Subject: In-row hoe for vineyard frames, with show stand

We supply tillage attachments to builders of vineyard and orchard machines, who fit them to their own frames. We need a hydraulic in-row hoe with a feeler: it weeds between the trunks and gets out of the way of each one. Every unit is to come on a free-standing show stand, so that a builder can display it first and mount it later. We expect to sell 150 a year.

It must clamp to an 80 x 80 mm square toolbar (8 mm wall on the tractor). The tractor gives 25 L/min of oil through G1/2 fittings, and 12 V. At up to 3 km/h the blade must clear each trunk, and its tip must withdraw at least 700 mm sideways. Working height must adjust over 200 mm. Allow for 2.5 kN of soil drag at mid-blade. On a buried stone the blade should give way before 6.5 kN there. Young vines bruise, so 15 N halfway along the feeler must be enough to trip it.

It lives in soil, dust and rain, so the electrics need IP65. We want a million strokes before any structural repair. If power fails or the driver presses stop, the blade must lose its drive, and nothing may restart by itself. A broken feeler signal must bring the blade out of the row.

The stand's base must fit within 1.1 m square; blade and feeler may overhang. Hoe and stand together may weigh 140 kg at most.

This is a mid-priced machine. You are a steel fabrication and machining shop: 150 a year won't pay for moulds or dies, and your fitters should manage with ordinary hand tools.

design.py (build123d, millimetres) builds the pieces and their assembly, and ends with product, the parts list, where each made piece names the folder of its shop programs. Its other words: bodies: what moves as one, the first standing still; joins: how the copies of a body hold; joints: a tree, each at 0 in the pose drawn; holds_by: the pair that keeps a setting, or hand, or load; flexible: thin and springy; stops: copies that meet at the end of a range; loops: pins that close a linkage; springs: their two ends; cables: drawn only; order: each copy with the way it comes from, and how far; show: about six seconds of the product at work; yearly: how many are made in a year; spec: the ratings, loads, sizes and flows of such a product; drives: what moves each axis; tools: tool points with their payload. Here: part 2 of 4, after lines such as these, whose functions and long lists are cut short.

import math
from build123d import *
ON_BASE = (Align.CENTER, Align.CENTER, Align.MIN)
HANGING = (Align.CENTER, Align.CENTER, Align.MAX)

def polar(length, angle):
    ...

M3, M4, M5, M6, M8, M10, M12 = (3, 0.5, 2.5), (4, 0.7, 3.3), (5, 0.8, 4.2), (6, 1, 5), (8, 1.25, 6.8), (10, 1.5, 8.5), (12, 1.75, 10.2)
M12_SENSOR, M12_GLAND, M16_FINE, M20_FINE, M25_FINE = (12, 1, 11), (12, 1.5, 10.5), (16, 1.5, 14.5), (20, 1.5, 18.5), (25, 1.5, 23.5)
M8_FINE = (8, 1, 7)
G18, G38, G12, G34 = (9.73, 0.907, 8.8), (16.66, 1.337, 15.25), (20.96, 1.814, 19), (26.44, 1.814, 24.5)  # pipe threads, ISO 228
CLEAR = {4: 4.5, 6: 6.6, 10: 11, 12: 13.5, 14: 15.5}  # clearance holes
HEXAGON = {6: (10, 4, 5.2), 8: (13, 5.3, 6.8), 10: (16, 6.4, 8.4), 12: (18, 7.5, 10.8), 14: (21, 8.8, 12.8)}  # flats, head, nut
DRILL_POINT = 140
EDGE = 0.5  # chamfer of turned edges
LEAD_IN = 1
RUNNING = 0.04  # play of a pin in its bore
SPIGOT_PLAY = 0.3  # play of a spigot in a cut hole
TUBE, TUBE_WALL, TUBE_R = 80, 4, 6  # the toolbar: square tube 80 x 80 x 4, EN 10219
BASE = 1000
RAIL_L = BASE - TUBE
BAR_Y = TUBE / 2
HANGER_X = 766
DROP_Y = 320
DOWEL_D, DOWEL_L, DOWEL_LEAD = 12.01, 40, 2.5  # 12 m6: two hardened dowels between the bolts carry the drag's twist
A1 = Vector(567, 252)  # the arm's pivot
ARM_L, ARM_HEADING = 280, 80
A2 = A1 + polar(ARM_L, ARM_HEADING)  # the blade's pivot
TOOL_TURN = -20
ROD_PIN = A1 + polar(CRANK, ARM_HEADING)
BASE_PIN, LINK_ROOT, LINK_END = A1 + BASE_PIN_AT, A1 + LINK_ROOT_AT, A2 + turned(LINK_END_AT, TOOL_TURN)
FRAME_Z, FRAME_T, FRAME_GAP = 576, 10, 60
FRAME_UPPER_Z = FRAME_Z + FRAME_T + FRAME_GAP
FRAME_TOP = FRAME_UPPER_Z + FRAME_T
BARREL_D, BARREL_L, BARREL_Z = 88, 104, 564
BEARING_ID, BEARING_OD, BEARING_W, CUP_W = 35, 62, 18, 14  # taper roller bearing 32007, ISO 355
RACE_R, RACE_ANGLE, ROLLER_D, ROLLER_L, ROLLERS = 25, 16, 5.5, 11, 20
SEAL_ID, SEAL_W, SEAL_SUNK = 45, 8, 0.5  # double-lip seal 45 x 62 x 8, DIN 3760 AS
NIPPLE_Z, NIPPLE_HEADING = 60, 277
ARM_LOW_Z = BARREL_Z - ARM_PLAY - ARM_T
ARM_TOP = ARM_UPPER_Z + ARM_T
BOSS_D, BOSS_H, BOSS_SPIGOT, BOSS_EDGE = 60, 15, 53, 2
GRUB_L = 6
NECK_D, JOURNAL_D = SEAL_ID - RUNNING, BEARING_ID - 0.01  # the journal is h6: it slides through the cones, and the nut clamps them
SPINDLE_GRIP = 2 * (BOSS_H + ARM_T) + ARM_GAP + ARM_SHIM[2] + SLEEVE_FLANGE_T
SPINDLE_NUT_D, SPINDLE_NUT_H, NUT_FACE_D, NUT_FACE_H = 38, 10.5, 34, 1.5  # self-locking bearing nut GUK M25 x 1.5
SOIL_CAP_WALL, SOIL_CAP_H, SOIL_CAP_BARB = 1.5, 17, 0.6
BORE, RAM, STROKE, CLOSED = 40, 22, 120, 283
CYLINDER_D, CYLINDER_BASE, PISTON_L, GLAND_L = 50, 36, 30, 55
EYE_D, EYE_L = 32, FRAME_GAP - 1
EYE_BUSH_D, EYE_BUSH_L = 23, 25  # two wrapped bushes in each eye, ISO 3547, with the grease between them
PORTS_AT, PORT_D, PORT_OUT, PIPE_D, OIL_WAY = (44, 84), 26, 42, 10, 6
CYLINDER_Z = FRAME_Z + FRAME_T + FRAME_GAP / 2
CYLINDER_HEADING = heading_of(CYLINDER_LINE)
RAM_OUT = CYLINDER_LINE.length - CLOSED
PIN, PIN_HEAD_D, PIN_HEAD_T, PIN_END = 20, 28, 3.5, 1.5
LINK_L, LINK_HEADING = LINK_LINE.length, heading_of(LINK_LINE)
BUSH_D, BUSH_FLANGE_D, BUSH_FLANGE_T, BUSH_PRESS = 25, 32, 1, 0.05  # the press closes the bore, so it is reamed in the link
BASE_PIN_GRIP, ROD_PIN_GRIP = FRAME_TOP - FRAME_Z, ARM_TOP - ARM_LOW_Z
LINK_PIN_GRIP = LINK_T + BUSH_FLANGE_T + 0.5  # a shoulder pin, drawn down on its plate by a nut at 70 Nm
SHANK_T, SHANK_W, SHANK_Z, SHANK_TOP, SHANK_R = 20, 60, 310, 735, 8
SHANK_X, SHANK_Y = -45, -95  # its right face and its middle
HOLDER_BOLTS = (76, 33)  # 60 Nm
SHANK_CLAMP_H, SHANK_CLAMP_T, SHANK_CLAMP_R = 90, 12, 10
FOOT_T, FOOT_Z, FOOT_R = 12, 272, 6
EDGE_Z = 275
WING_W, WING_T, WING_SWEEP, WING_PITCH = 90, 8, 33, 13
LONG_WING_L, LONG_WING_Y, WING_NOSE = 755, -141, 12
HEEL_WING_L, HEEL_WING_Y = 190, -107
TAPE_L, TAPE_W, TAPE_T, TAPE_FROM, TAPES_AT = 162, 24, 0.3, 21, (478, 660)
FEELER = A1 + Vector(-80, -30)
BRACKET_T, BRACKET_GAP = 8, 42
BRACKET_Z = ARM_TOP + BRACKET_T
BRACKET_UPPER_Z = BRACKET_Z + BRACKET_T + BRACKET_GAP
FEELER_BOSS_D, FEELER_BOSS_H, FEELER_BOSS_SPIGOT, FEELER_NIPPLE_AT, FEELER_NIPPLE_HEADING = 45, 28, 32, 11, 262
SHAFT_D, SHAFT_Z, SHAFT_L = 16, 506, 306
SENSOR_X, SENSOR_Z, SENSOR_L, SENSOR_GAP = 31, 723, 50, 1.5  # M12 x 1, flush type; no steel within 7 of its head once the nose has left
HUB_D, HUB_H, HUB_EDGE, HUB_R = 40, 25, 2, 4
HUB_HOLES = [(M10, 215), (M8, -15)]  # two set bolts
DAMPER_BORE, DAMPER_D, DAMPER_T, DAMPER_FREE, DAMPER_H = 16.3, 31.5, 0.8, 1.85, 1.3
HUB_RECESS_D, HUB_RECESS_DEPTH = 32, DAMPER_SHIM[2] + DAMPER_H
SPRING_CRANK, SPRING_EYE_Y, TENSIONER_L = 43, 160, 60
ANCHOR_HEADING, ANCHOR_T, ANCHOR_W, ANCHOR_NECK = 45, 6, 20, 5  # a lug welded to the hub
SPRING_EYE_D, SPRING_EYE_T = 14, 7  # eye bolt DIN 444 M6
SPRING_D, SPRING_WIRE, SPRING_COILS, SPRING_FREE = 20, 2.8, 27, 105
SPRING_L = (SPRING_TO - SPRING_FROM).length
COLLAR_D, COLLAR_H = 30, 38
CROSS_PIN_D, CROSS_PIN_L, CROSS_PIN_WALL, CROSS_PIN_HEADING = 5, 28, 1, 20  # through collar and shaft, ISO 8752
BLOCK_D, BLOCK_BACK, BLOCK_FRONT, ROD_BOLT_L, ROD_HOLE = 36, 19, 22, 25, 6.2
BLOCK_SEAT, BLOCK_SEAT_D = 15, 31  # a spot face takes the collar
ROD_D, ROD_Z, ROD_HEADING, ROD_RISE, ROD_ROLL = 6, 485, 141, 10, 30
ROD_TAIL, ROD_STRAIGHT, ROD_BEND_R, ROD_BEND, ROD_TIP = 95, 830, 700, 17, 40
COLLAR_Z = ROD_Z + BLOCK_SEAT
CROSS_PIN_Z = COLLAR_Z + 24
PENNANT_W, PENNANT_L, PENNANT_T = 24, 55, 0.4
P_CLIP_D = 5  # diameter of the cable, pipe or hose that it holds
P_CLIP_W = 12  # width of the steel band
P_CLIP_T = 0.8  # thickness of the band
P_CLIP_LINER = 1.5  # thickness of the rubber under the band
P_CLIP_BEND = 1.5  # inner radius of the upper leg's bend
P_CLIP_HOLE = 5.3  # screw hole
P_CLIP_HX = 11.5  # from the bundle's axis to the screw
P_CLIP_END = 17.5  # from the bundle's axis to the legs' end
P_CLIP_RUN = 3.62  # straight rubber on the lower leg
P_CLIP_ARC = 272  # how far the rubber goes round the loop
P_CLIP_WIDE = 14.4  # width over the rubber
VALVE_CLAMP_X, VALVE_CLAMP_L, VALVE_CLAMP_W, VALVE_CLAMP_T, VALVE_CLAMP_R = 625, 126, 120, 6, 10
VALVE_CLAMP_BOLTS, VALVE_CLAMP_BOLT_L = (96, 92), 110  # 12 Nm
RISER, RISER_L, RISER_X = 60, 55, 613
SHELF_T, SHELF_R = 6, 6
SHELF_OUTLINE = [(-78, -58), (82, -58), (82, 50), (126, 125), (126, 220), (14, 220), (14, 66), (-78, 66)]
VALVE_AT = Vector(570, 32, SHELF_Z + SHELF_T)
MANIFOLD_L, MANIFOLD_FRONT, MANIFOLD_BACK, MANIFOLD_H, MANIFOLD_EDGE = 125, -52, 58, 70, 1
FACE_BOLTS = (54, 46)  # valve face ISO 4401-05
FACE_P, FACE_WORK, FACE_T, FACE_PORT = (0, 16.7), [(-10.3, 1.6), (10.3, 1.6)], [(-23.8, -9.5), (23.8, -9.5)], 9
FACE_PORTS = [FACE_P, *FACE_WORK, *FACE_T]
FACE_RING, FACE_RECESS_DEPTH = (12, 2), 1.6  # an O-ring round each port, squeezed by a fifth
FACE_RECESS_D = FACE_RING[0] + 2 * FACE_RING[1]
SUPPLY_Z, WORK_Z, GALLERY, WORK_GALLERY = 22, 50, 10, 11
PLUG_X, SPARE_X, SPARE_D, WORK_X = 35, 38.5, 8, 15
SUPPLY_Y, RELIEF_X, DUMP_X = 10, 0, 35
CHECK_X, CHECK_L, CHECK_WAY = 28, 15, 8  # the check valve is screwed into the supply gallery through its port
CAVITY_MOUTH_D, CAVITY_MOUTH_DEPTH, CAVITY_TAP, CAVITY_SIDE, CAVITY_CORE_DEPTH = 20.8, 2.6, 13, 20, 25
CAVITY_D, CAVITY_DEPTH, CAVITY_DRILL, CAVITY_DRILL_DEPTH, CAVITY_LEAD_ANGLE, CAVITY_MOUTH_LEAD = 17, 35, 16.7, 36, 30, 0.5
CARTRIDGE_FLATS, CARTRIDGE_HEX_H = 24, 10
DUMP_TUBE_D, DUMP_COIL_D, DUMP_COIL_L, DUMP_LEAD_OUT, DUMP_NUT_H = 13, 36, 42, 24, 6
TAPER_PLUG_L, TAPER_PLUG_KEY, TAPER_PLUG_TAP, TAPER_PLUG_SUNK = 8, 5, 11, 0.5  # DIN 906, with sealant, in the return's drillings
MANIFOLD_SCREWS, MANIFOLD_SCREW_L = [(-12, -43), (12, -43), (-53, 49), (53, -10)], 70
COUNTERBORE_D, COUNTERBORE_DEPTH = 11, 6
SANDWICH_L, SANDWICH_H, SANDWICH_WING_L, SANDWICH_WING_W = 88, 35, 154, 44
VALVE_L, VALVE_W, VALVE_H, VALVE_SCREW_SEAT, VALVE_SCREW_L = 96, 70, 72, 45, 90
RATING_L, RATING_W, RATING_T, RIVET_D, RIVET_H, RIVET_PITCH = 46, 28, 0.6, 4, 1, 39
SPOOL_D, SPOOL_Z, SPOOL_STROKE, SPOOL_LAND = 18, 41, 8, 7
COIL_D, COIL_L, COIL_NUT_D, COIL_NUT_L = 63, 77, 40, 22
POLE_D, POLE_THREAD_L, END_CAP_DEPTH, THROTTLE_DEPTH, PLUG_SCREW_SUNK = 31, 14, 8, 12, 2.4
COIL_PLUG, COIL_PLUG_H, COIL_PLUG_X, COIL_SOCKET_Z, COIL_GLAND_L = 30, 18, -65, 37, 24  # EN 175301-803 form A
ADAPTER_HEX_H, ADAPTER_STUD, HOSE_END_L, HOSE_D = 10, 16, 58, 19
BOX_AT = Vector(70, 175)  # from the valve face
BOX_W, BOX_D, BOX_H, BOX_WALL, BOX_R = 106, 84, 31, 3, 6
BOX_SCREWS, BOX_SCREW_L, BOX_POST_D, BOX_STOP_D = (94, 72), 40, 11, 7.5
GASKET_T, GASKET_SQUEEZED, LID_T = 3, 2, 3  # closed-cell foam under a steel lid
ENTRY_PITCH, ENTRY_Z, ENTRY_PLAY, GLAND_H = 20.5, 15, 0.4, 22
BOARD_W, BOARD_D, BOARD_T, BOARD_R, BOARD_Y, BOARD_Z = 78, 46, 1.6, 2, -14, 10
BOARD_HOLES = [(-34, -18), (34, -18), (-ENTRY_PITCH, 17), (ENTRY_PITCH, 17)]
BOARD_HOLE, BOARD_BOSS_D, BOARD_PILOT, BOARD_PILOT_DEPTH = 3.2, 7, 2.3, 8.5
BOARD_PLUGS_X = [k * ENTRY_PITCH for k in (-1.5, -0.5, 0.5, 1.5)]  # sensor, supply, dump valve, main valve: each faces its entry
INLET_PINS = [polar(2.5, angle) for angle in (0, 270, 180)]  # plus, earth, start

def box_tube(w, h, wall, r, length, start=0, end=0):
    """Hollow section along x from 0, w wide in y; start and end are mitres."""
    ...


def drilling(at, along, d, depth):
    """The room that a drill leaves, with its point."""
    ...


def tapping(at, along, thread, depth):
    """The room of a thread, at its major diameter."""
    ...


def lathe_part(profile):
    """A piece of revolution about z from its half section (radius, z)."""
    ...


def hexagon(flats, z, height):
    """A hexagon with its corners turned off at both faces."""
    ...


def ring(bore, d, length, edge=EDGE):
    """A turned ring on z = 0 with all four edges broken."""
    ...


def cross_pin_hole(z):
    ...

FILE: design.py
def make_spring_hub():
    r, recess, outer = SHAFT_D / 2, HUB_RECESS_D / 2, HUB_D / 2
    with BuildPart() as hub:
        with BuildSketch(Plane.XZ) as half:
            Polygon((r, HUB_H - EDGE), (r, HUB_RECESS_DEPTH + EDGE), (r + EDGE, HUB_RECESS_DEPTH), (recess, HUB_RECESS_DEPTH), (recess, 0),
                    (outer - HUB_EDGE, 0), (outer, HUB_EDGE), (outer, HUB_H), (r + EDGE, HUB_H), align=None)
            fillet(half.vertices().group_by(Axis.X)[-1].sort_by(Axis.Y)[-1], HUB_R)
        revolve(axis=Axis.Z)
        for thread, heading in HUB_HOLES:
            add(tapping(polar(HUB_D / 2, heading) + Vector(0, 0, HUB_H / 2), polar(-1, heading), thread, HUB_D / 2), mode=Mode.SUBTRACT)
    return hub.part


def make_spring_anchor():
    """Its origin is the hub's axis."""
    with BuildPart() as lug:
        with BuildSketch() as outline:
            Polygon((0, -ANCHOR_W / 2), (SPRING_CRANK, -ANCHOR_NECK / 2), (SPRING_CRANK, ANCHOR_NECK / 2), (0, ANCHOR_W / 2), align=None)
            with Locations((SPRING_CRANK, 0)):
                Circle(SPRING_EYE_D / 2)
            fillet(outline.vertices().filter_by_position(Axis.X, HUB_D / 2, SPRING_CRANK), ANCHOR_NECK / 2)
            Circle(HUB_D / 2, mode=Mode.SUBTRACT)
        extrude(amount=ANCHOR_T)
        with Locations((SPRING_CRANK, 0)):
            Hole(CLEAR[6] / 2)
    return lug.part


def make_rod_collar():
    with BuildPart() as collar:
        add(ring(SHAFT_D, COLLAR_D, COLLAR_H, LEAD_IN))
        add(cross_pin_hole(CROSS_PIN_Z - COLLAR_Z), mode=Mode.SUBTRACT)
    return collar.part


ROD_WAY = Vector(0, -1, 0).rotate(Axis.X, -ROD_RISE)  # through the block
ROD_BOLT_TAP, ROD_BOLT_DRILL = BLOCK_FRONT + 3, BLOCK_FRONT + 8


def make_rod_block():
    with BuildPart() as block:
        with Locations((-BLOCK_BACK, 0, 0)):
            Cylinder(BLOCK_D / 2, BLOCK_BACK + BLOCK_FRONT, rotation=(0, 90, 0), align=ON_BASE)
        with Locations((0, 0, BLOCK_SEAT)):
            Cylinder(BLOCK_SEAT_D / 2, BLOCK_D, align=ON_BASE, mode=Mode.SUBTRACT)
        add(drilling(ROD_WAY * -BLOCK_D, ROD_WAY, ROD_HOLE, 2 * BLOCK_D), mode=Mode.SUBTRACT)
        add(drilling((BLOCK_FRONT, 0, 0), (-1, 0, 0), M10[2], ROD_BOLT_DRILL), mode=Mode.SUBTRACT)
        add(tapping((BLOCK_FRONT, 0, 0), (-1, 0, 0), M10, ROD_BOLT_TAP), mode=Mode.SUBTRACT)
    return block.part


ROD_BEND_END = Vector(ROD_STRAIGHT, -ROD_BEND_R) + polar(ROD_BEND_R, 90 - ROD_BEND)
ROD_END = ROD_BEND_END + polar(ROD_TIP, -ROD_BEND)


def make_feeler_rod():
    with BuildPart() as rod:
        with BuildLine() as path:
            Line((0, 0), (ROD_STRAIGHT, 0))
            JernArc((ROD_STRAIGHT, 0), (1, 0), ROD_BEND_R, -ROD_BEND)
            Line(ROD_BEND_END, ROD_END)
        with BuildSketch(Plane.YZ):
            Circle(ROD_D / 2)
        sweep(path=path.line)
    return rod.part


def make_feeler_spring():
    with BuildPart() as spring:
        Cylinder(SPRING_D / 2, SPRING_L, align=ON_BASE)
        Hole(SPRING_D / 2 - SPRING_WIRE)
    return spring.part


# ================================================================ valve bracket, manifold, driver box
def make_valve_clamp_plate():
    with BuildPart() as plate:
        with BuildSketch():
            RectangleRounded(VALVE_CLAMP_L, VALVE_CLAMP_W, VALVE_CLAMP_R)
        extrude(amount=VALVE_CLAMP_T)
        with GridLocations(*VALVE_CLAMP_BOLTS, 2, 2):
            Hole(CLEAR[10] / 2)
        Hole(CLEAR[10] / 2)  # vents the riser
    return plate.part


def make_valve_riser():
    return box_tube(RISER, RISER, TUBE_WALL, TUBE_R, RISER_L)


BOX_SCREWS_AT = [(BOX_AT.X + i * BOX_SCREWS[0] / 2, BOX_AT.Y + k * BOX_SCREWS[1] / 2) for i in (-1, 1) for k in (-1, 1)]


def make_valve_shelf():
    with BuildPart() as shelf:
        with BuildSketch() as outline:
            Polygon(*SHELF_OUTLINE, align=None)
            fillet(outline.vertices(), SHELF_R)
        extrude(amount=SHELF_T)
        with Locations(*MANIFOLD_SCREWS):
            Hole(M6[0] / 2)
        with Locations(*BOX_SCREWS_AT):
            Hole(M4[0] / 2)
    return shelf.part


# The manifold's holes by face: (what, mouth, drill, depth, thread, thread's depth).
# Supply and return run on the lower level; the cylinder lines leave above them. The dump valve's nose meets the supply before the
# check valve, the relief's nose behind it, and the shock valve's nose the piston's line; the sides of all three drain to the return.
FACE_BOLTS_AT = [(i * FACE_BOLTS[0] / 2, k * FACE_BOLTS[1] / 2) for i in (-1, 1) for k in (-1, 1)]
PORT_DRILL, PORT_TAP = 20, 17
DRAIN_X, DRAIN_Y = MANIFOLD_L / 2 - CAVITY_SIDE, MANIFOLD_BACK - CAVITY_SIDE
SUPPLY_AT, RETURN_AT = (MANIFOLD_L / 2, SUPPLY_Y, SUPPLY_Z), (-MANIFOLD_L / 2, FACE_T[0][1], SUPPLY_Z)
RELIEF_AT, DUMP_AT, SHOCK_AT = (RELIEF_X, MANIFOLD_BACK, SUPPLY_Z), (DUMP_X, MANIFOLD_BACK, SUPPLY_Z), (MANIFOLD_L / 2, DRAIN_Y, WORK_Z)
DRAINS_AT = [(MANIFOLD_L / 2, DRAIN_Y, SUPPLY_Z), (DRAIN_X, DRAIN_Y, 0)]
CHECK_DEPTH = MANIFOLD_L / 2 - CHECK_X
CAVITIES = {(0, -1, 0): [RELIEF_AT, DUMP_AT], (-1, 0, 0): [SHOCK_AT]}
MANIFOLD_HOLES = {
    (0, 0, 1): [("shock valve's drain", DRAINS_AT[1], G18[2], WORK_Z, G18, TAPER_PLUG_TAP)],
    (0, 0, -1): [
        *[("supply and return", (*at, MANIFOLD_H), FACE_PORT, MANIFOLD_H - SUPPLY_Z, None, 0) for at in (FACE_P, *FACE_T)],
        *[("cylinder lines", (*at, MANIFOLD_H), FACE_PORT, MANIFOLD_H - WORK_Z + 3, None, 0) for at in FACE_WORK],
        *[("valve screws", (*at, MANIFOLD_H), M6[2], 15, M6, 12) for at in FACE_BOLTS_AT]],
    (0, 1, 0): [
        *[("spare ports", (x, MANIFOLD_FRONT, SUPPLY_Z), G34[2], PORT_DRILL, G34, PORT_TAP) for x in (-PLUG_X, PLUG_X)],
        ("link from the drain to the return", (-PLUG_X, MANIFOLD_FRONT, SUPPLY_Z), GALLERY, DRAIN_Y - MANIFOLD_FRONT + 3, None, 0),
        ("spare supply", (SPARE_X, MANIFOLD_FRONT, SUPPLY_Z), SPARE_D, SUPPLY_Y - MANIFOLD_FRONT, None, 0)],
    (0, -1, 0): [
        *[("cylinder ports", (x, MANIFOLD_BACK, WORK_Z), G38[2], PORT_DRILL - 3, G38, PORT_TAP - 3) for x in (-WORK_X, WORK_X)],
        *[("cylinder lines", (x, MANIFOLD_BACK, WORK_Z), WORK_GALLERY, MANIFOLD_BACK - FACE_WORK[0][1], None, 0) for x in (-WORK_X, WORK_X)],
        *[("cartridges' inlets", at, GALLERY, MANIFOLD_BACK - SUPPLY_Y, None, 0) for at in (RELIEF_AT, DUMP_AT)]],
    (1, 0, 0): [
        ("return port", RETURN_AT, G12[2], PORT_DRILL - 1, G12, PORT_TAP - 1),
        ("return gallery", RETURN_AT, GALLERY, MANIFOLD_L / 2 + FACE_T[1][0], None, 0)],
    (-1, 0, 0): [
        ("supply port", SUPPLY_AT, G12[2], PORT_DRILL - 1, G12, PORT_TAP - 1),
        ("check valve's way in", SUPPLY_AT, math.ceil(G38[0]), CHECK_DEPTH - 1, None, 0),
        ("check valve's thread", SUPPLY_AT, G38[2], CHECK_DEPTH + CHECK_L + 4, G38, CHECK_DEPTH + CHECK_L + 1),
        ("supply gallery", SUPPLY_AT, GALLERY, MANIFOLD_L / 2 - RELIEF_X, None, 0),
        ("shock valve's inlet", SHOCK_AT, GALLERY, MANIFOLD_L / 2 - WORK_X, None, 0),
        ("cartridges' drain", DRAINS_AT[0], G18[2], MANIFOLD_L / 2 + PLUG_X, G18, TAPER_PLUG_TAP)]}


def cavity():
    """The room of a cartridge, down from z = 0; a cone leads each O-ring into its bore."""
    mouth, thread, core, bore, drill = CAVITY_MOUTH_D / 2, M20_FINE[0] / 2, M20_FINE[2] / 2, CAVITY_D / 2, CAVITY_DRILL / 2
    slope, point = math.tan(math.radians(CAVITY_LEAD_ANGLE)), drill / math.tan(math.radians(DRILL_POINT / 2))
    half = [(0, 0), (mouth + CAVITY_MOUTH_LEAD, 0), (mouth, CAVITY_MOUTH_LEAD / slope), (mouth, CAVITY_MOUTH_DEPTH), (thread, CAVITY_MOUTH_DEPTH),
            (thread, CAVITY_TAP), (core, CAVITY_TAP), (core, CAVITY_CORE_DEPTH), (bore, CAVITY_CORE_DEPTH + (core - bore) / slope),
            (bore, CAVITY_DEPTH), (drill, CAVITY_DEPTH), (drill, CAVITY_DRILL_DEPTH), (0, CAVITY_DRILL_DEPTH + point)]
    return lathe_part([(r, -depth) for r, depth in half])


def make_manifold():
    with BuildPart() as block:
        with Locations((0, MANIFOLD_FRONT, 0)):
            Box(MANIFOLD_L, MANIFOLD_BACK - MANIFOLD_FRONT, MANIFOLD_H, align=(Align.CENTER, Align.MIN, Align.MIN))
        chamfer(block.edges().filter_by(Axis.Y, reverse=True), MANIFOLD_EDGE)
        with Locations(*[Plane(origin=at, z_dir=-Vector(along)) for along, mouths in CAVITIES.items() for at in mouths]):
            add(cavity(), mode=Mode.SUBTRACT)
        with Locations(*[(*at, MANIFOLD_H) for at in MANIFOLD_SCREWS]):
            CounterBoreHole(CLEAR[6] / 2, COUNTERBORE_D / 2, COUNTERBORE_DEPTH)
        for along, holes in MANIFOLD_HOLES.items():
            for _, at, d, depth, thread, thread_depth in holes:
                add(drilling(at, along, d, depth), mode=Mode.SUBTRACT)
                if thread:
                    add(tapping(at, along, thread, thread_depth), mode=Mode.SUBTRACT)
    return block.part


def box_rim():
    """The section of the box's walls, with a post in each corner."""
    with BuildSketch(mode=Mode.PRIVATE) as rim:
        RectangleRounded(BOX_W, BOX_D, BOX_R)
        Rectangle(BOX_W - 2 * BOX_WALL, BOX_D - 2 * BOX_WALL, mode=Mode.SUBTRACT)
        with GridLocations(*BOX_SCREWS, 2, 2):
            Circle(BOX_POST_D / 2)
    return rim.sketch


ENTRIES = list(zip((M12_GLAND, M16_FINE, M12_GLAND, M12_GLAND), BOARD_PLUGS_X))


def make_driver_box():
    with BuildPart() as box:
        with BuildSketch():
            RectangleRounded(BOX_W, BOX_D, BOX_R)
        extrude(amount=BOX_WALL)
        extrude(box_rim(), amount=BOX_H - GASKET_SQUEEZED)
        with GridLocations(*BOX_SCREWS, 2, 2):  # the lid stops on these, and so squeezes the gasket by a third
            Cylinder(BOX_STOP_D / 2, BOX_H, align=ON_BASE)
            Hole(CLEAR[4] / 2)
        with Locations(*[(x, y + BOARD_Y) for x, y in BOARD_HOLES]):
            Cylinder(BOARD_BOSS_D / 2, BOARD_Z, align=ON_BASE)
            with Locations((0, 0, BOARD_Z)):
                Hole(BOARD_PILOT / 2, BOARD_PILOT_DEPTH)
        for thread, x in ENTRIES:
            with Locations(Plane(origin=(x, BOX_D / 2, ENTRY_Z), z_dir=(0, 1, 0))):
                Hole((thread[0] + ENTRY_PLAY) / 2, BOX_WALL)
    return box.part


def make_box_gasket():
    with BuildPart() as gasket:
        extrude(box_rim(), amount=GASKET_T)
        with GridLocations(*BOX_SCREWS, 2, 2):
            Hole((BOX_STOP_D + SPIGOT_PLAY) / 2)
    return gasket.part


def make_box_lid():
    with BuildPart() as lid:
        with BuildSketch():
            RectangleRounded(BOX_W, BOX_D, BOX_R)
        extrude(amount=LID_T)
        with GridLocations(*BOX_SCREWS, 2, 2):
            Hole(CLEAR[4] / 2)
    return lid.part


def make_driver_board():
    with BuildPart() as board:
        with BuildSketch():
            RectangleRounded(BOARD_W, BOARD_D, BOARD_R)
        extrude(amount=BOARD_T)
        with Locations(*BOARD_HOLES):
            Hole(BOARD_HOLE / 2)
    return board.part


# ================================================================ bought: fasteners
def hex_bolt(d, length):
    with BuildPart() as bolt:
        Cylinder(d / 2, length, align=HANGING)
        chamfer(bolt.edges().group_by(Axis.Z)[0], 0.6)
        add(hexagon(HEXAGON[d][0], 0, HEXAGON[d][1]))
    return bolt.part


def nut(d, collar=0):
    """A hexagon nut; a locknut has a collar for its nylon ring."""
    flats, _, height = HEXAGON[d]
    with BuildPart() as part:
        add(hexagon(flats, 0, height))
        if collar:
            with Locations((0, 0, height)):
                Cone(0.47 * flats, 0.4 * flats, collar, align=ON_BASE)
        Hole(d / 2)
    return part.part


def washer(bore, outside, thickness):
    with BuildPart() as part:
        Cylinder(outside / 2, thickness, align=ON_BASE)
        Hole(bore / 2)
    return part.part


def shim(shaft, outside, thickness):
    return washer(shaft + 0.1, outside, thickness)


def make_dowel():
    with BuildPart() as dowel:
        Cone(DOWEL_D / 2 - DOWEL_LEAD * math.tan(math.radians(15)), DOWEL_D / 2, DOWEL_LEAD, align=ON_BASE)
        with Locations((0, 0, DOWEL_LEAD)):
            Cylinder(DOWEL_D / 2, DOWEL_L - DOWEL_LEAD, align=ON_BASE)
        fillet(dowel.edges().sort_by(Axis.Z)[-1], 0.08 * DOWEL_D)
    return dowel.part


def make_cross_pin():
    with BuildPart() as pin:
        Cylinder(CROSS_PIN_D / 2, CROSS_PIN_L, align=HANGING)
        chamfer(pin.edges().filter_by(GeomType.CIRCLE), CROSS_PIN_WALL / 2)
        Hole(CROSS_PIN_D / 2 - CROSS_PIN_WALL)
        Box(CROSS_PIN_D, 0.6, CROSS_PIN_L, align=(Align.MIN, Align.CENTER, Align.MAX), mode=Mode.SUBTRACT)
    return pin.part


def make_damper_spring():
    """As fitted: its inner edge stands on z = 0."""
    r, outer = DAMPER_BORE / 2, DAMPER_D / 2
    return lathe_part([(r, 0), (outer, DAMPER_H - DAMPER_T), (outer, DAMPER_H), (r, DAMPER_T)])


def socket_screw(d, length, head=None, key=None, top=0):
    """A screw with a hexagon socket; head is its half section above the shank, top its highest z."""
    with BuildPart() as screw:
        add(lathe_part([(0, -length), (d / 2 - 0.08 * d, -length), (d / 2, 0.08 * d - length), *(head or [(d / 2, 0)]), (0, top)]))
        with BuildSketch(Plane.XY.offset(top)):
            RegularPolygon(key / 2, 6, major_radius=False)
        extrude(amount=-0.5 * d, mode=Mode.SUBTRACT)
    return screw.part


def cap_screw(d, length):
    r, key = {4: (3.5, 3), 5: (4.25, 4), 6: (5, 5)}[d]
    return socket_screw(d, length, [(d / 2, 0), (r, 0), (r, 0.9 * d), (0.9 * r, d)], key, top=d)


def make_blade_screw():
    return socket_screw(12, 30, [(6, -7.44), (13.44, 0)], 8)


def make_grub_screw():
    return socket_screw(6, GRUB_L, key=3)


def make_plug_screw():
    return lathe_part([(0, -20), (1.5, -20), (1.5, 0), (2.8, 0), (2.8, 1.4), (1.8, 2.4), (0, 2.4)])


def make_board_screw():
    return lathe_part([(0, -9.5), (0.3, -9.5), (1.45, -7.2), (1.45, 0), (2.75, 0), (2.75, 1.4), (1.8, 2.4), (0, 2.4)])


def eye_bolt(length):
    """Its eye lies about z, its shank points to -x."""
    with BuildPart() as bolt:
        Cylinder(SPRING_EYE_D / 2, SPRING_EYE_T)
        with Locations(Plane(origin=(0, 0, 0), z_dir=(-1, 0, 0))):
            Cylinder(M6[0] / 2, length, align=ON_BASE)
        Hole(M6[0] / 2)
    return bolt.part


EXTERNAL_CIRCLIP_T = 1.2  # ring thickness
EXTERNAL_CIRCLIP_LUG = 4  # height of the lugs, across the ring
EXTERNAL_CIRCLIP_B = 2.6  # ring's width opposite the gap
EXTERNAL_CIRCLIP_HOLE = 2  # plier holes
EXTERNAL_CIRCLIP_WIDE = 4  # width of a lug, along the ring
EXTERNAL_CIRCLIP_GROOVE = 19  # groove diameter
EXTERNAL_CIRCLIP_GAP = 3.6  # gap between the lugs, fitted


def make_external_circlip_ring():
    inner = EXTERNAL_CIRCLIP_GROOVE / 2  # it sits on the groove's floor
    across = EXTERNAL_CIRCLIP_GAP / 2 + EXTERNAL_CIRCLIP_WIDE / 2  # from the middle to a plier hole
    with BuildPart() as ring:
        with BuildSketch() as flat:
            with Locations((0, 0.2 * EXTERNAL_CIRCLIP_B)):
                Circle(inner + 0.8 * EXTERNAL_CIRCLIP_B)  # off centre: the ring thins towards its lugs
            with Locations((-across, -0.6 * inner), (across, -0.6 * inner)):
                Rectangle(EXTERNAL_CIRCLIP_WIDE, inner + EXTERNAL_CIRCLIP_LUG, align=(Align.CENTER, Align.MAX))
            Circle(inner + EXTERNAL_CIRCLIP_LUG, mode=Mode.INTERSECT)
            Circle(inner, mode=Mode.SUBTRACT)
            Rectangle(EXTERNAL_CIRCLIP_GAP, inner + 2 * EXTERNAL_CIRCLIP_LUG, align=(Align.CENTER, Align.MAX), mode=Mode.SUBTRACT)
            fillet(flat.vertices(), 0.15 * EXTERNAL_CIRCLIP_B)
            down = math.sqrt((inner + EXTERNAL_CIRCLIP_LUG - EXTERNAL_CIRCLIP_HOLE) ** 2 - across**2)
            with Locations((-across, -down), (across, -down)):
                Circle(EXTERNAL_CIRCLIP_HOLE / 2, mode=Mode.SUBTRACT)  # for the pliers
        extrude(amount=EXTERNAL_CIRCLIP_T)
    return ring.part


INTERNAL_CIRCLIP_T = 2  # ring thickness
INTERNAL_CIRCLIP_LUG = 7.3  # height of the lugs, across the ring
INTERNAL_CIRCLIP_B = 5.5  # ring's width opposite the gap
INTERNAL_CIRCLIP_HOLE = 2.5  # plier holes
INTERNAL_CIRCLIP_GROOVE = 65  # groove diameter
INTERNAL_CIRCLIP_GAP = 8.1  # gap between the lugs, fitted


def make_internal_circlip_ring():
    outer = INTERNAL_CIRCLIP_GROOVE / 2  # it presses on the groove's floor
    reach, across = outer - INTERNAL_CIRCLIP_LUG + INTERNAL_CIRCLIP_HOLE, INTERNAL_CIRCLIP_GAP / 2 + INTERNAL_CIRCLIP_HOLE  # a plier hole from the middle of the ring, and of the gap
    turn = math.asin(across / reach)
    with BuildPart() as ring:
        with BuildSketch() as flat:
            Circle(outer + INTERNAL_CIRCLIP_B)
            with Locations((0, -0.2 * INTERNAL_CIRCLIP_B)):
                Circle(outer - 0.8 * INTERNAL_CIRCLIP_B, mode=Mode.SUBTRACT)  # off centre: the ring thins towards its lugs
            with Locations(Location((0, 0, 0), (0, 0, math.degrees(turn)))):
                with Locations((-INTERNAL_CIRCLIP_GAP / 4, -outer)):
                    Rectangle(2 * INTERNAL_CIRCLIP_HOLE + INTERNAL_CIRCLIP_GAP / 2, 2 * INTERNAL_CIRCLIP_LUG)
            mirror(about=Plane.YZ)
            Circle(outer, mode=Mode.INTERSECT)
            Rectangle(INTERNAL_CIRCLIP_GAP, 2 * outer, align=(Align.CENTER, Align.MAX), mode=Mode.SUBTRACT)
            fillet(flat.vertices(), 0.2 * INTERNAL_CIRCLIP_B)
            with Locations(*[(side * across, -reach * math.cos(turn)) for side in (-1, 1)]):
                Circle(INTERNAL_CIRCLIP_HOLE / 2, mode=Mode.SUBTRACT)  # for the pliers
        extrude(amount=INTERNAL_CIRCLIP_T)
    return ring.part


GREASE_NIPPLE_DEEP = 5.5  # length of the thread
GREASE_NIPPLE_HEAD = 6.5  # diameter of the head's bead, which the coupler grips
FUNNEL_FLATS, FUNNEL_H, FUNNEL_D, FUNNEL_DEPTH = 9, 3, 6, 1.5  # the link pins' flush nipple, DIN 3405 A: the arm swings by under it


def grease_nipple(thread, flats, body, angle, knee, out):
    """Its hexagon bears on z = 0; its head leaves the axis at the height knee, leans by angle towards +x and begins out further on."""
    lean = math.radians(angle)
    along, across, bead = (math.sin(lean), 0, math.cos(lean)), (math.cos(lean), 0, -math.sin(lean)), GREASE_NIPPLE_HEAD / 2
    with BuildPart() as nipple:
        Cylinder(thread[0] / 2, GREASE_NIPPLE_DEEP, align=HANGING)
        chamfer(nipple.edges().group_by(Axis.Z)[0], 0.6)
        with BuildSketch():
            RegularPolygon(flats / 2, 6, major_radius=False, rotation=30)  # a flat faces +x
        extrude(amount=body)
        with BuildSketch(Plane(origin=(0, 0, knee), x_dir=across, z_dir=(0, -1, 0))):  # half the head
            Polygon((0, 0), (3, 0), (3, out), (2.45, out + 1.4), (2.45, out + 2.8), (bead, out + 3.8), (bead, out + 4.9), (1.6, out + 7.5),
                    (0, out + 7.5), align=None)
        revolve(axis=Axis((0, 0, knee), along))
        with Locations(Plane(origin=(0, 0, knee), x_dir=across, z_dir=along).offset(out + 7.5)):
            Cylinder(1, 1, mode=Mode.SUBTRACT)
            with Locations((0, 0, -0.9)):
                Sphere(0.9)  # the ball that closes it
        with Locations((0, 0, -GREASE_NIPPLE_DEEP)):
            Cylinder(1.25, GREASE_NIPPLE_DEEP + knee, align=ON_BASE, mode=Mode.SUBTRACT)
    return nipple.part


def make_grease_nipple():
    return grease_nipple(M6, flats=7, body=3, angle=0, knee=3, out=0)


def make_pin_nipple():
    return grease_nipple(M8_FINE, flats=9, body=12.5, angle=90, knee=8, out=4.5)


def make_link_nipple():
    with BuildPart() as nipple:
        Cylinder(M8_FINE[0] / 2, GREASE_NIPPLE_DEEP, align=HANGING)
        chamfer(nipple.edges().group_by(Axis.Z)[0], 0.6)
        add(hexagon(FUNNEL_FLATS, 0, FUNNEL_H))
        with Locations((0, 0, FUNNEL_H)):
            Cone(1, FUNNEL_D / 2, FUNNEL_DEPTH, align=HANGING, mode=Mode.SUBTRACT)
        Cylinder(1.25, GREASE_NIPPLE_DEEP, align=HANGING, mode=Mode.SUBTRACT)
    return nipple.part


# ================================================================ bought: bearings and seals
def make_bearing_cup():
    mouth = RACE_R + CUP_W * math.tan(math.radians(RACE_ANGLE))
    return lathe_part([(RACE_R, 0), (BEARING_OD / 2 - 1, 0), (BEARING_OD / 2, 1), (BEARING_OD / 2, CUP_W), (mouth, CUP_W)])


def make_bearing_cone():
    slope, across = math.tan(math.radians(RACE_ANGLE)), ROLLER_D / math.cos(math.radians(RACE_ANGLE))
    middle, rib, r = CUP_W / 2, CUP_W - 1, BEARING_ID / 2
    race = RACE_R - across + 0.2
    with BuildPart() as cone:
        add(lathe_part([(r, 0), (race, 0), (race + rib * slope, rib), (RACE_R, rib), (RACE_R, BEARING_W), (r + 1, BEARING_W), (r, BEARING_W - 1)]))
        with Locations((0, 0, middle)), PolarLocations(RACE_R + middle * slope - across / 2 - 0.03, ROLLERS):
            Cylinder(ROLLER_D / 2, ROLLER_L - 1, rotation=(0, RACE_ANGLE, 0))
    return cone.part


def make_barrel_seal():
    r, outer = NECK_D / 2, BEARING_OD / 2
    return lathe_part([(r + 2, 0), (outer - 0.6, 0), (outer, 0.8), (outer, 7.2), (outer - 0.6, SEAL_W), (outer - 2.4, SEAL_W),
                       (outer - 2.4, 2.2), (r + 2.6, 2.2),
                       (r + 2.6, 4.5), (r + 3.2, 5.3), (r + 2.6, 7.6), (r + 1.8, 7.6), (r, 5.8), (r + 1.6, 2.2), (r, 0.8), (r, 0.3)])


def make_eye_bush():
    return ring(PIN, EYE_BUSH_D, EYE_BUSH_L)


def make_spindle_nut():
    with BuildPart() as part:
        add(ring(M25_FINE[0], NUT_FACE_D, SPINDLE_NUT_H))
        with Locations((0, 0, NUT_FACE_H)):
            add(ring(NUT_FACE_D - 2, SPINDLE_NUT_D, SPINDLE_NUT_H - NUT_FACE_H, edge=0.1))
        with PolarLocations(SPINDLE_NUT_D / 2, 4):
            Box(4, 5, 2 * SPINDLE_NUT_H, mode=Mode.SUBTRACT)
    return part.part


def make_soil_cap():
    """Its bead snaps behind the nut."""
    r, outer, bead = SPINDLE_NUT_D / 2, SPINDLE_NUT_D / 2 + SOIL_CAP_WALL, SPINDLE_NUT_D / 2 - SOIL_CAP_BARB
    roof = SOIL_CAP_H - SOIL_CAP_WALL
    return lathe_part([(r + 0.2, 0), (outer, 0), (outer, SOIL_CAP_H - 2), (outer - 2, SOIL_CAP_H), (0, SOIL_CAP_H),
                       (0, roof), (r - 1, roof), (r, roof - 1), (r, NUT_FACE_H), (bead, NUT_FACE_H - 0.1), (bead, NUT_FACE_H - 0.4)])


SINTERED_BUSH_FLANGED_BORE = 16  # shaft diameter
SINTERED_BUSH_FLANGED_OD = 22  # outside diameter
SINTERED_BUSH_FLANGED_L = 16  # length in all, flange included
SINTERED_BUSH_FLANGED_FLANGE = 28  # flange diameter
SINTERED_BUSH_FLANGED_T = 3  # flange thickness
SINTERED_BUSH_FLANGED_CH = 0.4  # chamfers

def make_sintered_bush_flanged_bush():
    with BuildPart() as bush:
        with Locations((0, 0, SINTERED_BUSH_FLANGED_T - SINTERED_BUSH_FLANGED_L)):
            Cylinder(SINTERED_BUSH_FLANGED_OD / 2, SINTERED_BUSH_FLANGED_L, align=(Align.CENTER, Align.CENTER, Align.MIN))
        Cylinder(SINTERED_BUSH_FLANGED_FLANGE / 2, SINTERED_BUSH_FLANGED_T, align=(Align.CENTER, Align.CENTER, Align.MIN))
        Cylinder(SINTERED_BUSH_FLANGED_BORE / 2, 3 * SINTERED_BUSH_FLANGED_L, mode=Mode.SUBTRACT)
        rims = bush.edges().filter_by(GeomType.CIRCLE).group_by(Axis.Z)
        chamfer(rims[0] + rims[-1], SINTERED_BUSH_FLANGED_CH)
    return bush.part


# ================================================================ bought: hydraulics
ALONG_X = Plane(origin=(0, 0, 0), x_dir=(0, 1, 0), z_dir=(1, 0, 0))
CHAMBER_END = CYLINDER_BASE + PISTON_L + STROKE


def make_cylinder_barrel():
    """The base pin lies along z, the rod points to +x, and both ports look to -y."""
    neck, end, pipe_y, rod_side = EYE_D / 2 + 6, CHAMBER_END + GLAND_L, -(CYLINDER_D / 2 + PIPE_D * 0.7), CHAMBER_END - OIL_WAY / 2
    with BuildPart() as barrel:
        Cylinder(EYE_D / 2, EYE_L)
        with Locations(ALONG_X):
            add(lathe_part([(0, 0), (EYE_D / 2 - 1, 0), (EYE_D / 2 - 1, neck), (CYLINDER_D / 2 - 2, neck), (CYLINDER_D / 2, neck + 2),
                            (CYLINDER_D / 2, end - 2), (CYLINDER_D / 2 - 2, end), (0, end)]))
        for x in PORTS_AT:
            add(tapping((x, 0, 0), (0, -1, 0), (PORT_D,), PORT_OUT))
        add(tapping((rod_side, 0, 0), (0, -1, 0), (PIPE_D + 4,), PIPE_D / 2 + 1 - pipe_y))
        add(tapping((PORTS_AT[1], pipe_y, 0), (1, 0, 0), (PIPE_D,), rod_side - PORTS_AT[1]))  # carries the rod side's oil forward
        Hole(EYE_BUSH_D / 2)
        add(tapping((CYLINDER_BASE, 0, 0), (1, 0, 0), (BORE,), PISTON_L + STROKE), mode=Mode.SUBTRACT)
        add(tapping((CHAMBER_END, 0, 0), (1, 0, 0), (RAM + 0.1,), GLAND_L), mode=Mode.SUBTRACT)
        for x in PORTS_AT:
            add(tapping((x, -PORT_OUT, 0), (0, 1, 0), G38, 14), mode=Mode.SUBTRACT)
        add(tapping((PORTS_AT[0] - 4, -PORT_OUT, 0), (0, 1, 0), (OIL_WAY,), PORT_OUT), mode=Mode.SUBTRACT)
        add(tapping((PORTS_AT[1], pipe_y, 0), (1, 0, 0), (OIL_WAY + 1,), rod_side - PORTS_AT[1]), mode=Mode.SUBTRACT)
        add(tapping((rod_side - 1, pipe_y - 2, 0), (0, 1, 0), (OIL_WAY,), -pipe_y), mode=Mode.SUBTRACT)
    return barrel.part


def make_cylinder_rod():
    piston = BORE / 2 - 0.05
    with BuildPart() as rod:
        with Locations(ALONG_X):
            add(lathe_part([(0, CYLINDER_BASE), (piston, CYLINDER_BASE), (piston, CYLINDER_BASE + PISTON_L),
                            (RAM / 2, CYLINDER_BASE + PISTON_L), (RAM / 2, CLOSED), (0, CLOSED)]))
        with Locations((CLOSED, 0, 0)):
            Cylinder(EYE_D / 2, EYE_L)
            Hole(EYE_BUSH_D / 2)
    return rod.part


def adapter(thread, flats, depth, way):
    """A double nipple with a captive seal: its hexagon bears on z = 0."""
    with BuildPart() as part:
        Cylinder(thread[0] / 2, depth, align=HANGING)
        Cylinder(thread[0] / 2, ADAPTER_HEX_H + ADAPTER_STUD, align=ON_BASE)
        add(hexagon(flats, 0, ADAPTER_HEX_H))
        Hole(way / 2)
    return part.part


def make_hose_adapter():
    return adapter(G38, 22, 11, 9)


def make_supply_adapter():
    return adapter(G12, 27, 13, 12)


def make_port_cap():
    with BuildPart() as cap:
        add(hexagon(25, 0, 18))
        add(lathe_part([(0, 18), (10, 18), (10, 25), (7, 28), (0, 28)]))
        Cylinder(G12[0] / 2, 10, align=ON_BASE, mode=Mode.SUBTRACT)
    return cap.part


def make_hose_end():
    with BuildPart() as end:
        add(hexagon(22, 0, 19))
        add(lathe_part([(0, 19), (9, 19), (9, 24), (11, 24), (12, 25), (12, HOSE_END_L - 1), (11, HOSE_END_L), (0, HOSE_END_L)]))
        Cylinder(G38[0] / 2, 10, align=ON_BASE, mode=Mode.SUBTRACT)
        Hole(4.5)
    return end.part


def make_port_plug():
    with BuildPart() as plug:
        Cylinder(G34[0] / 2, 14, align=HANGING)
        add(hexagon(32, 0, 10))
        with Locations((0, 0, 10)):
            Hole(8, 0.6)
    return plug.part


def cartridge():
    """What the three cartridges share: the hexagon bears on z = 0; neck and nose each carry an O-ring."""
    neck, thread, waist, nose, groove, tip = 8.8, M20_FINE[0] / 2, 7, (CAVITY_D - RUNNING) / 2, 7.3, 1 - CAVITY_DEPTH
    with BuildPart(mode=Mode.PRIVATE) as valve:
        add(lathe_part([(0, tip), (nose - EDGE, tip), (nose, tip + EDGE), (nose, tip + 2.5), (groove, tip + 2.5), (groove, tip + 4.5), (nose, tip + 4.5),
                        (nose, tip + 7), (waist, tip + 8), (waist, 1 - CAVITY_TAP), (thread, 1 - CAVITY_TAP), (thread, -CAVITY_MOUTH_DEPTH),
                        (neck, -CAVITY_MOUTH_DEPTH), (neck, 0), (0, 0)]))
        add(hexagon(CARTRIDGE_FLATS, 0, CARTRIDGE_HEX_H))
        for bore, cord, z in ((CAVITY_MOUTH_D, 2, -CAVITY_MOUTH_DEPTH / 2), (CAVITY_D, 1.5, tip + 3.5)):
            with Locations((0, 0, z)):
                Torus((bore - cord) / 2, cord / 2)
    return valve.part


def make_relief_cartridge():
    with BuildPart() as valve:
        add(cartridge())
        add(lathe_part([(0, 0), (9, 0), (9, 26), (4, 26), (4, 36), (0, 36)]))
        add(hexagon(13, 26, 6))  # locks the pressure setting
    return valve.part


def make_dump_valve():
    with BuildPart() as valve:
        add(cartridge())
        Cylinder(DUMP_TUBE_D / 2, CARTRIDGE_HEX_H + DUMP_COIL_L - 1, align=ON_BASE)
        Cylinder(M12_SENSOR[0] / 2, CARTRIDGE_HEX_H + DUMP_COIL_L + DUMP_NUT_H + 2, align=ON_BASE)
    return valve.part


def make_dump_coil():
    """Its moulded-on lead leaves towards +x."""
    with BuildPart() as coil:
        Cylinder(DUMP_COIL_D / 2, DUMP_COIL_L, align=ON_BASE)
        fillet(coil.edges().filter_by(GeomType.CIRCLE), 2)
        add(tapping((0, 0, DUMP_COIL_L / 2), (1, 0, 0), (10,), DUMP_LEAD_OUT))
        Hole(DUMP_TUBE_D / 2 + 0.1)
    return coil.part


def make_check_valve():
    """Oil runs down through it from z = 0. Its poppet is left out"""
    with BuildPart() as valve:
        Cylinder(G38[0] / 2, CHECK_L, align=HANGING)
        chamfer(valve.edges().filter_by(GeomType.CIRCLE), LEAD_IN)
        Hole(CHECK_WAY / 2)
        with BuildSketch():
            RegularPolygon(CHECK_WAY / 2 + 0.5, 6, major_radius=False)
        extrude(amount=-4, mode=Mode.SUBTRACT)
    return valve.part


def make_drain_plug():
    return socket_screw(G18[0], TAPER_PLUG_L, key=TAPER_PLUG_KEY)


def make_face_ring():
    with BuildPart() as o_ring:
        Torus(sum(FACE_RING) / 2, FACE_RING[1] / 2)
    return o_ring.part


def make_throttle_plate():
    with BuildPart() as plate:
        with BuildSketch() as outline:
            Rectangle(SANDWICH_L, VALVE_W)
            Rectangle(SANDWICH_WING_L, SANDWICH_WING_W)
            fillet(outline.vertices(), 2)
        extrude(amount=SANDWICH_H)
        with Locations(*FACE_PORTS):
            Hole(FACE_PORT / 2)
            Cylinder(FACE_RECESS_D / 2, FACE_RECESS_DEPTH, align=ON_BASE, mode=Mode.SUBTRACT)
        with Locations(*FACE_BOLTS_AT):
            Hole(CLEAR[6] / 2)
        for side in (-1, 1):
            add(tapping((side * SANDWICH_WING_L / 2, 0, SANDWICH_H / 2), (-side, 0, 0), M16_FINE, THROTTLE_DEPTH + 2), mode=Mode.SUBTRACT)
    return plate.part


def make_throttle_screw():
    with BuildPart() as screw:
        Cylinder(M16_FINE[0] / 2, THROTTLE_DEPTH, align=HANGING)
        add(hexagon(22, 0, 4))
        Cylinder(5, 7, align=ON_BASE)
    return screw.part


def make_rating_plate():
    with BuildPart() as plate:
        Box(RATING_L, RATING_W, RATING_T, align=ON_BASE)
        with GridLocations(RIVET_PITCH, 0, 2, 1):  # the heads of its two drive rivets
            Cylinder(RIVET_D / 2, RATING_T + RIVET_H, align=ON_BASE)
        fillet(plate.edges().group_by(Axis.Z)[-1], 0.9 * RIVET_H)
    return plate.part


def make_valve_body():
    with BuildPart() as body:
        Box(VALVE_L, VALVE_W, VALVE_H, align=ON_BASE)
        fillet(body.edges().filter_by(Axis.Z), 2)
        chamfer(body.edges().group_by(Axis.Z)[-1], 1)
        with BuildSketch(Plane.XZ.offset(VALVE_W / 2)), Locations((0, 13)):  # the sunk field of the port letters
            RectangleRounded(64, 17, 2)
        extrude(amount=-1.5, mode=Mode.SUBTRACT)
        add(tapping((-VALVE_L / 2, 0, SPOOL_Z), (-1, 0, 0), (POLE_D,), COIL_L - 1))  # the pole tube, which carries the coil
        add(tapping((-VALVE_L / 2, 0, SPOOL_Z), (-1, 0, 0), M25_FINE, COIL_L + POLE_THREAD_L))
        add(tapping((END_CAP_DEPTH - VALVE_L / 2, 0, SPOOL_Z), (1, 0, 0), (SPOOL_D,), VALVE_L), mode=Mode.SUBTRACT)
        add(tapping((VALVE_L / 2, 0, SPOOL_Z), (-1, 0, 0), M20_FINE, END_CAP_DEPTH + 1), mode=Mode.SUBTRACT)
        with Locations(*FACE_PORTS):
            Cylinder(FACE_RECESS_D / 2, FACE_RECESS_DEPTH, align=ON_BASE, mode=Mode.SUBTRACT)
        for x, y in FACE_PORTS:  # each port rises to a chamber round the spool
            add(tapping((x, y, 0), (0, 0, 1), (FACE_PORT,), SPOOL_Z - 5), mode=Mode.SUBTRACT)
            add(tapping((x - 3, 0, SPOOL_Z), (1, 0, 0), (28 if x else 42,), 6), mode=Mode.SUBTRACT)
        with Locations(*[(*at, VALVE_H) for at in FACE_BOLTS_AT]):
            CounterBoreHole(CLEAR[6] / 2, COUNTERBORE_D / 2, VALVE_H - VALVE_SCREW_SEAT)
    return body.part


def make_valve_spool():
    land, half = SPOOL_D / 2 - 0.02, VALVE_L / 2 - END_CAP_DEPTH - SPOOL_STROKE / 2
    with BuildPart() as spool:
        with Locations(ALONG_X):
            Cylinder(4.5, 2 * half)
            with Locations(*[(0, 0, x) for x, _ in FACE_WORK]):
                Cylinder(land, SPOOL_LAND)
            with Locations((0, 0, half - 2), (0, 0, 2 - half)):
                Cylinder(land, 4)
    return spool.part


def make_valve_end_cap():
    with BuildPart() as cap:
        Cylinder(M20_FINE[0] / 2, END_CAP_DEPTH, align=HANGING)
        add(hexagon(30, 0, 5))
    return cap.part


def make_valve_coil():
    """Its face lies on z = 0."""
    with BuildPart() as coil:
        Cylinder(COIL_D / 2, COIL_L, align=ON_BASE)
        fillet(coil.edges().group_by(Axis.Z)[-1], 4)
        Hole(POLE_D / 2 + 0.1)
    return coil.part


def make_coil_nut():
    with BuildPart() as part:
        Cylinder(COIL_NUT_D / 2, COIL_NUT_L, align=ON_BASE)
        fillet(part.edges().group_by(Axis.Z)[-1], 3)
        with Locations((0, 0, 8)), PolarLocations(COIL_NUT_D / 2 + 1, 10):
            Cylinder(3, COIL_NUT_L, align=ON_BASE, mode=Mode.SUBTRACT)
        with Locations((0, 0, COIL_NUT_L)):
            Hole(10, 1.5)  # the hand override
        add(tapping((0, 0, 0), (0, 0, 1), M25_FINE, POLE_THREAD_L + 2), mode=Mode.SUBTRACT)
    return part.part


def make_coil_socket():
    with BuildPart() as socket:
        with Locations((0, 0, COIL_D / 2 - 6)):
            Box(COIL_PLUG + 2, COIL_PLUG + 2, COIL_SOCKET_Z - COIL_D / 2 + 6, align=ON_BASE)
        Cylinder(COIL_D / 2, 2 * COIL_PLUG, rotation=(0, 90, 0), mode=Mode.SUBTRACT)
        add(tapping((0, 0, COIL_SOCKET_Z), (0, 0, -1), M3, 5), mode=Mode.SUBTRACT)
    return socket.part


# ================================================================ bought: electrics and markers
def make_coil_plug():
    with BuildPart() as plug:
        Box(COIL_PLUG, COIL_PLUG, COIL_PLUG_H, align=ON_BASE)
        fillet(plug.edges().filter_by(Axis.Z) + plug.edges().group_by(Axis.Z)[-1], 2.5)
        with Locations((0, 0, COIL_PLUG_H)):
            CounterBoreHole(1.7, 3.2, PLUG_SCREW_SUNK)
    return plug.part


def make_coil_plug_gland():
    with BuildPart() as gland:
        add(hexagon(16, 0, 12))
        add(lathe_part([(0, 12), (7.5, 12), (7.5, 18), (5, COIL_GLAND_L), (0, COIL_GLAND_L)]))
    return gland.part


def make_cable_gland():
    with BuildPart() as gland:
        add(lathe_part([(3, -8), (6, -8), (6, 5.5), (8.35, 5.5), (8.35, 16), (6, GLAND_H), (3, GLAND_H)]))
        add(hexagon(15, 0, 3.5))
        Hole(3)
    return gland.part


def make_supply_inlet():
    with BuildPart() as inlet:
        add(lathe_part([(0, -9), (8, -9), (8, 0), (6, 0), (6, 16), (4.5, 16), (4.5, 7), (0, 7)]))
        add(hexagon(18, 0, 5))
        with Locations(*INLET_PINS):
            Cylinder(0.75, 26)
    return inlet.part


def make_sensor():
    with BuildPart() as sensor:
        Cylinder(M12_SENSOR[0] / 2, SENSOR_L, align=ON_BASE)
        chamfer(sensor.edges().filter_by(GeomType.CIRCLE), EDGE)
    return sensor.part


def thin_nut(thread, flats, height):
    with BuildPart() as part:
        add(hexagon(flats, 0, height))
        Hole(thread[0] / 2)
    return part.part


def make_p_clip_band():
    r, b = P_CLIP_D / 2 + P_CLIP_LINER + P_CLIP_T / 2, P_CLIP_BEND + P_CLIP_T / 2  # to the middle of the band: the loop, the upper leg's bend
    zl, zu = r + P_CLIP_T / 2, 1.5 * P_CLIP_T + 0.2
    fall = math.asin((zl - zu - b) / (r + b))
    xb = (r + b) * math.cos(fall)
    deg = math.degrees(fall)
    with BuildPart() as band:
        with BuildLine(Plane.XZ) as path:
            Line((P_CLIP_END, P_CLIP_T / 2), (0, P_CLIP_T / 2))
            CenterArc((0, zl), r, -90, -270 - deg)
            CenterArc((xb, zu + b), b, 180 - deg, 90 + deg)
            Line((xb, zu), (P_CLIP_END, zu))
        with BuildSketch(Plane(origin=(P_CLIP_END, 0, P_CLIP_T / 2), x_dir=(0, 1, 0), z_dir=(-1, 0, 0))):
            Rectangle(P_CLIP_W, P_CLIP_T)
        sweep(path=path.line)
        with Locations((P_CLIP_HX, 0)):
            Cylinder(P_CLIP_HOLE / 2, 10, mode=Mode.SUBTRACT)
        fillet(band.edges().filter_by(Axis.Z).group_by(Axis.X)[-1], 0.4 * P_CLIP_W)  # the legs' rounded ends
    return band.part


def make_p_clip_liner():
    r = P_CLIP_D / 2 + P_CLIP_LINER  # the band's inside
    zl = r + P_CLIP_T
    with BuildPart() as liner:
        with BuildSketch(Plane.YZ) as channel:  # a channel that grips the band's edges
            with Locations((0, (P_CLIP_T + P_CLIP_LINER - 0.8) / 2)):
                Rectangle(P_CLIP_WIDE, P_CLIP_T + P_CLIP_LINER + 0.8)
            with Locations((0, P_CLIP_T / 2)):
                Rectangle(P_CLIP_W + 0.1, P_CLIP_T + 0.1, mode=Mode.SUBTRACT)
            with Locations((0, -0.5)):
                Rectangle(P_CLIP_W - 4, 1.2, mode=Mode.SUBTRACT)
        extrude(amount=P_CLIP_RUN)
        revolve(channel.sketch, axis=Axis((0, 0, zl), (0, 1, 0)), revolution_arc=P_CLIP_ARC)
        split(bisect_by=Plane.XY)  # the screw presses the lips flat on the face below
    return liner.part


def make_warning_tape():
    with BuildPart() as tape:
        Box(TAPE_L, TAPE_W, TAPE_T, align=(Align.CENTER, Align.MIN, Align.MIN))
    return tape.part


def make_pennant():
    """Tape folded round the rod, which lies along x."""
    with BuildPart() as pennant:
        with BuildSketch(Plane.XZ):
            Polygon((-PENNANT_W / 2, 0), (-PENNANT_W / 2, -PENNANT_L), (-PENNANT_W / 4, -PENNANT_L), (PENNANT_W / 2, 0), align=None)
        extrude(amount=PENNANT_T, both=True)
        Cylinder(ROD_D / 2 + PENNANT_T + 0.03, PENNANT_W, rotation=(0, 90, 0))
        Cylinder(ROD_D / 2 + 0.03, PENNANT_W, rotation=(0, 90, 0), mode=Mode.SUBTRACT)
    return pennant.part


# ================================================================ places
def place(origin, x=(1, 0, 0), z=(0, 0, 1)):
    return Plane(origin=origin, x_dir=x, z_dir=z).location


def radial(centre, heading, radius, z):
    """Looking outward from an upright axis."""
    return place(Vector(centre) + polar(radius, heading) + Vector(0, 0, z), polar(1, heading + 90), polar(1, heading))


def lifted(z):
    return Pos(0, 0, z)


def grid(pitch):
    return [Pos(i * pitch[0] / 2, k * pitch[1] / 2) for i in (-1, 1) for k in (-1, 1)]


X, Y, Z = Vector(1, 0, 0), Vector(0, 1, 0), Vector(0, 0, 1)
FLIP = Rot(180, 0, 0)
UPRIGHT = place((0, 0, 0), Z, Y)  # for a tube: its width lies along x
SIDEWAYS = place((0, 0, 0), Y, X)  # for a plate: it faces +x
FACING = place((0, 0, 0), X, -Y)  # for a plate: it faces -y

STAND_CORNERS = [Pos(BASE / 2, BASE / 2) * Rot(0, 0, 90 * k) * Pos(-RAIL_L / 2, -RAIL_L / 2) for k in range(4)]
CLAMP, DROP = Pos(HANGER_X, BAR_Y), Pos(HANGER_X, DROP_Y)
VALVE_CLAMP = Pos(VALVE_CLAMP_X, BAR_Y)
FRAME = Pos(A1)
ARM = Pos(A1) * Rot(0, 0, ARM_HEADING)
TOOL = Pos(A2) * Rot(0, 0, TOOL_TURN)
PIVOTS = [ARM, ARM * Pos(ARM_L, 0)]
BARREL_ENDS = [at * end for at in PIVOTS for end in (lifted(BARREL_Z) * FLIP, lifted(BARREL_Z + BARREL_L))]  # z looks out
# Both seals of a barrel turn their main lip down: the upper keeps the grease in; the lower keeps soil out and lets spent grease pass
SEALS = [at * lifted(BARREL_Z + z) * FLIP for at in PIVOTS for z in (SEAL_SUNK + SEAL_W, BARREL_L - SEAL_SUNK)]
BOSSES = [at * Rot(0, 0, 90 * side) * end for at, side in zip(PIVOTS, (-0.5, -1)) for end in (lifted(ARM_LOW_Z) * FLIP, lifted(ARM_TOP))][:3]
BARRELS = [Pos(A1) * Rot(0, 0, NIPPLE_HEADING) * lifted(BARREL_Z), TOOL * Rot(0, 0, 90) * lifted(BARREL_Z)]
NUT_SEATS = [at * lifted(ARM_TOP + BOSS_H - SPINDLE_GRIP) * FLIP for at in PIVOTS]
PLATE_LEVELS = (FRAME_Z, FRAME_UPPER_Z)
LINKS = [Pos(LINK_ROOT) * Rot(0, 0, LINK_HEADING) * lifted(z + FRAME_T + BUSH_FLANGE_T) for z in PLATE_LEVELS]
LINK_EYES = [link * Pos(x, 0) for x in (0, LINK_L) for link in LINKS]
PIN_HEADS = [(Pos(at) * Rot(0, 0, CYLINDER_HEADING - 90) * lifted(z), grip)  # each cross hole lies square to the load
             for at, z, grip in ((BASE_PIN, FRAME_TOP, BASE_PIN_GRIP), (ROD_PIN, ARM_TOP, ROD_PIN_GRIP))]
LINK_PINS = [Pos(at) * Rot(0, 0, heading) * lifted(z + FRAME_T + LINK_PIN_GRIP) for at, heading in ((LINK_ROOT, -90), (LINK_END, 180)) for z in PLATE_LEVELS]
PIN_NIPPLES = [at * lifted(PIN_HEAD_T) for at, _ in PIN_HEADS]
CYLINDER = Pos(BASE_PIN) * Rot(0, 0, CYLINDER_HEADING) * lifted(CYLINDER_Z)
EYE_BUSHES = [CYLINDER * Pos(x, 0, z) for x in (0, CLOSED + RAM_OUT) for z in (-EYE_L / 2, EYE_L / 2 - EYE_BUSH_L)]
HOLDER = TOOL * Pos(SHANK_X, SHANK_Y, CYLINDER_Z) * SIDEWAYS
SHANK_BOLT_SEATS = [HOLDER * at * lifted(-SHANK_T - SHANK_CLAMP_T) * FLIP for at in grid(HOLDER_BOLTS)]
LONG_WING = TOOL * Pos(SHANK_X, LONG_WING_Y, EDGE_Z) * Rot(0, 0, -WING_SWEEP) * Rot(WING_PITCH, 0, 0)
HEEL_WING = TOOL * Pos(SHANK_X + FOOT_T, HEEL_WING_Y, EDGE_Z) * Rot(0, 0, WING_SWEEP) * Rot(WING_PITCH, 0, 0)
HEAD = Pos(FEELER)
FEELER_BOSSES = [HEAD * Rot(0, 0, FEELER_NIPPLE_HEADING) * end for end in (lifted(BRACKET_Z) * FLIP, lifted(BRACKET_UPPER_Z + BRACKET_T))]
BACKWARD = place((0, 0, 0), X, Y)  # z looks to the back
ROD_BLOCK = HEAD * Rot(0, 0, ROD_HEADING + 90) * lifted(ROD_Z)
ROD = HEAD * lifted(ROD_Z) * Rot(0, 0, ROD_HEADING) * Rot(0, -ROD_RISE, 0) * Rot(ROD_ROLL, 0, 0) * Pos(-ROD_TAIL, 0, 0)
PENNANT = ROD * Pos(ROD_BEND_END) * Rot(0, 0, -ROD_BEND) * Pos(ROD_TIP / 2, 0, 0) * Rot(-ROD_ROLL, 0, 0)
MANIFOLD = Pos(VALVE_AT)
SANDWICH = MANIFOLD * lifted(MANIFOLD_H)
VALVE = SANDWICH * lifted(SANDWICH_H)
SPOOL = VALVE * lifted(SPOOL_Z)
COIL = SPOOL * place((-VALVE_L / 2, 0, 0), Y, -X)
COIL_GLAND = SPOOL * place((COIL_PLUG_X + COIL_PLUG / 2, 0, COIL_SOCKET_Z + COIL_PLUG_H / 2), Y, X)
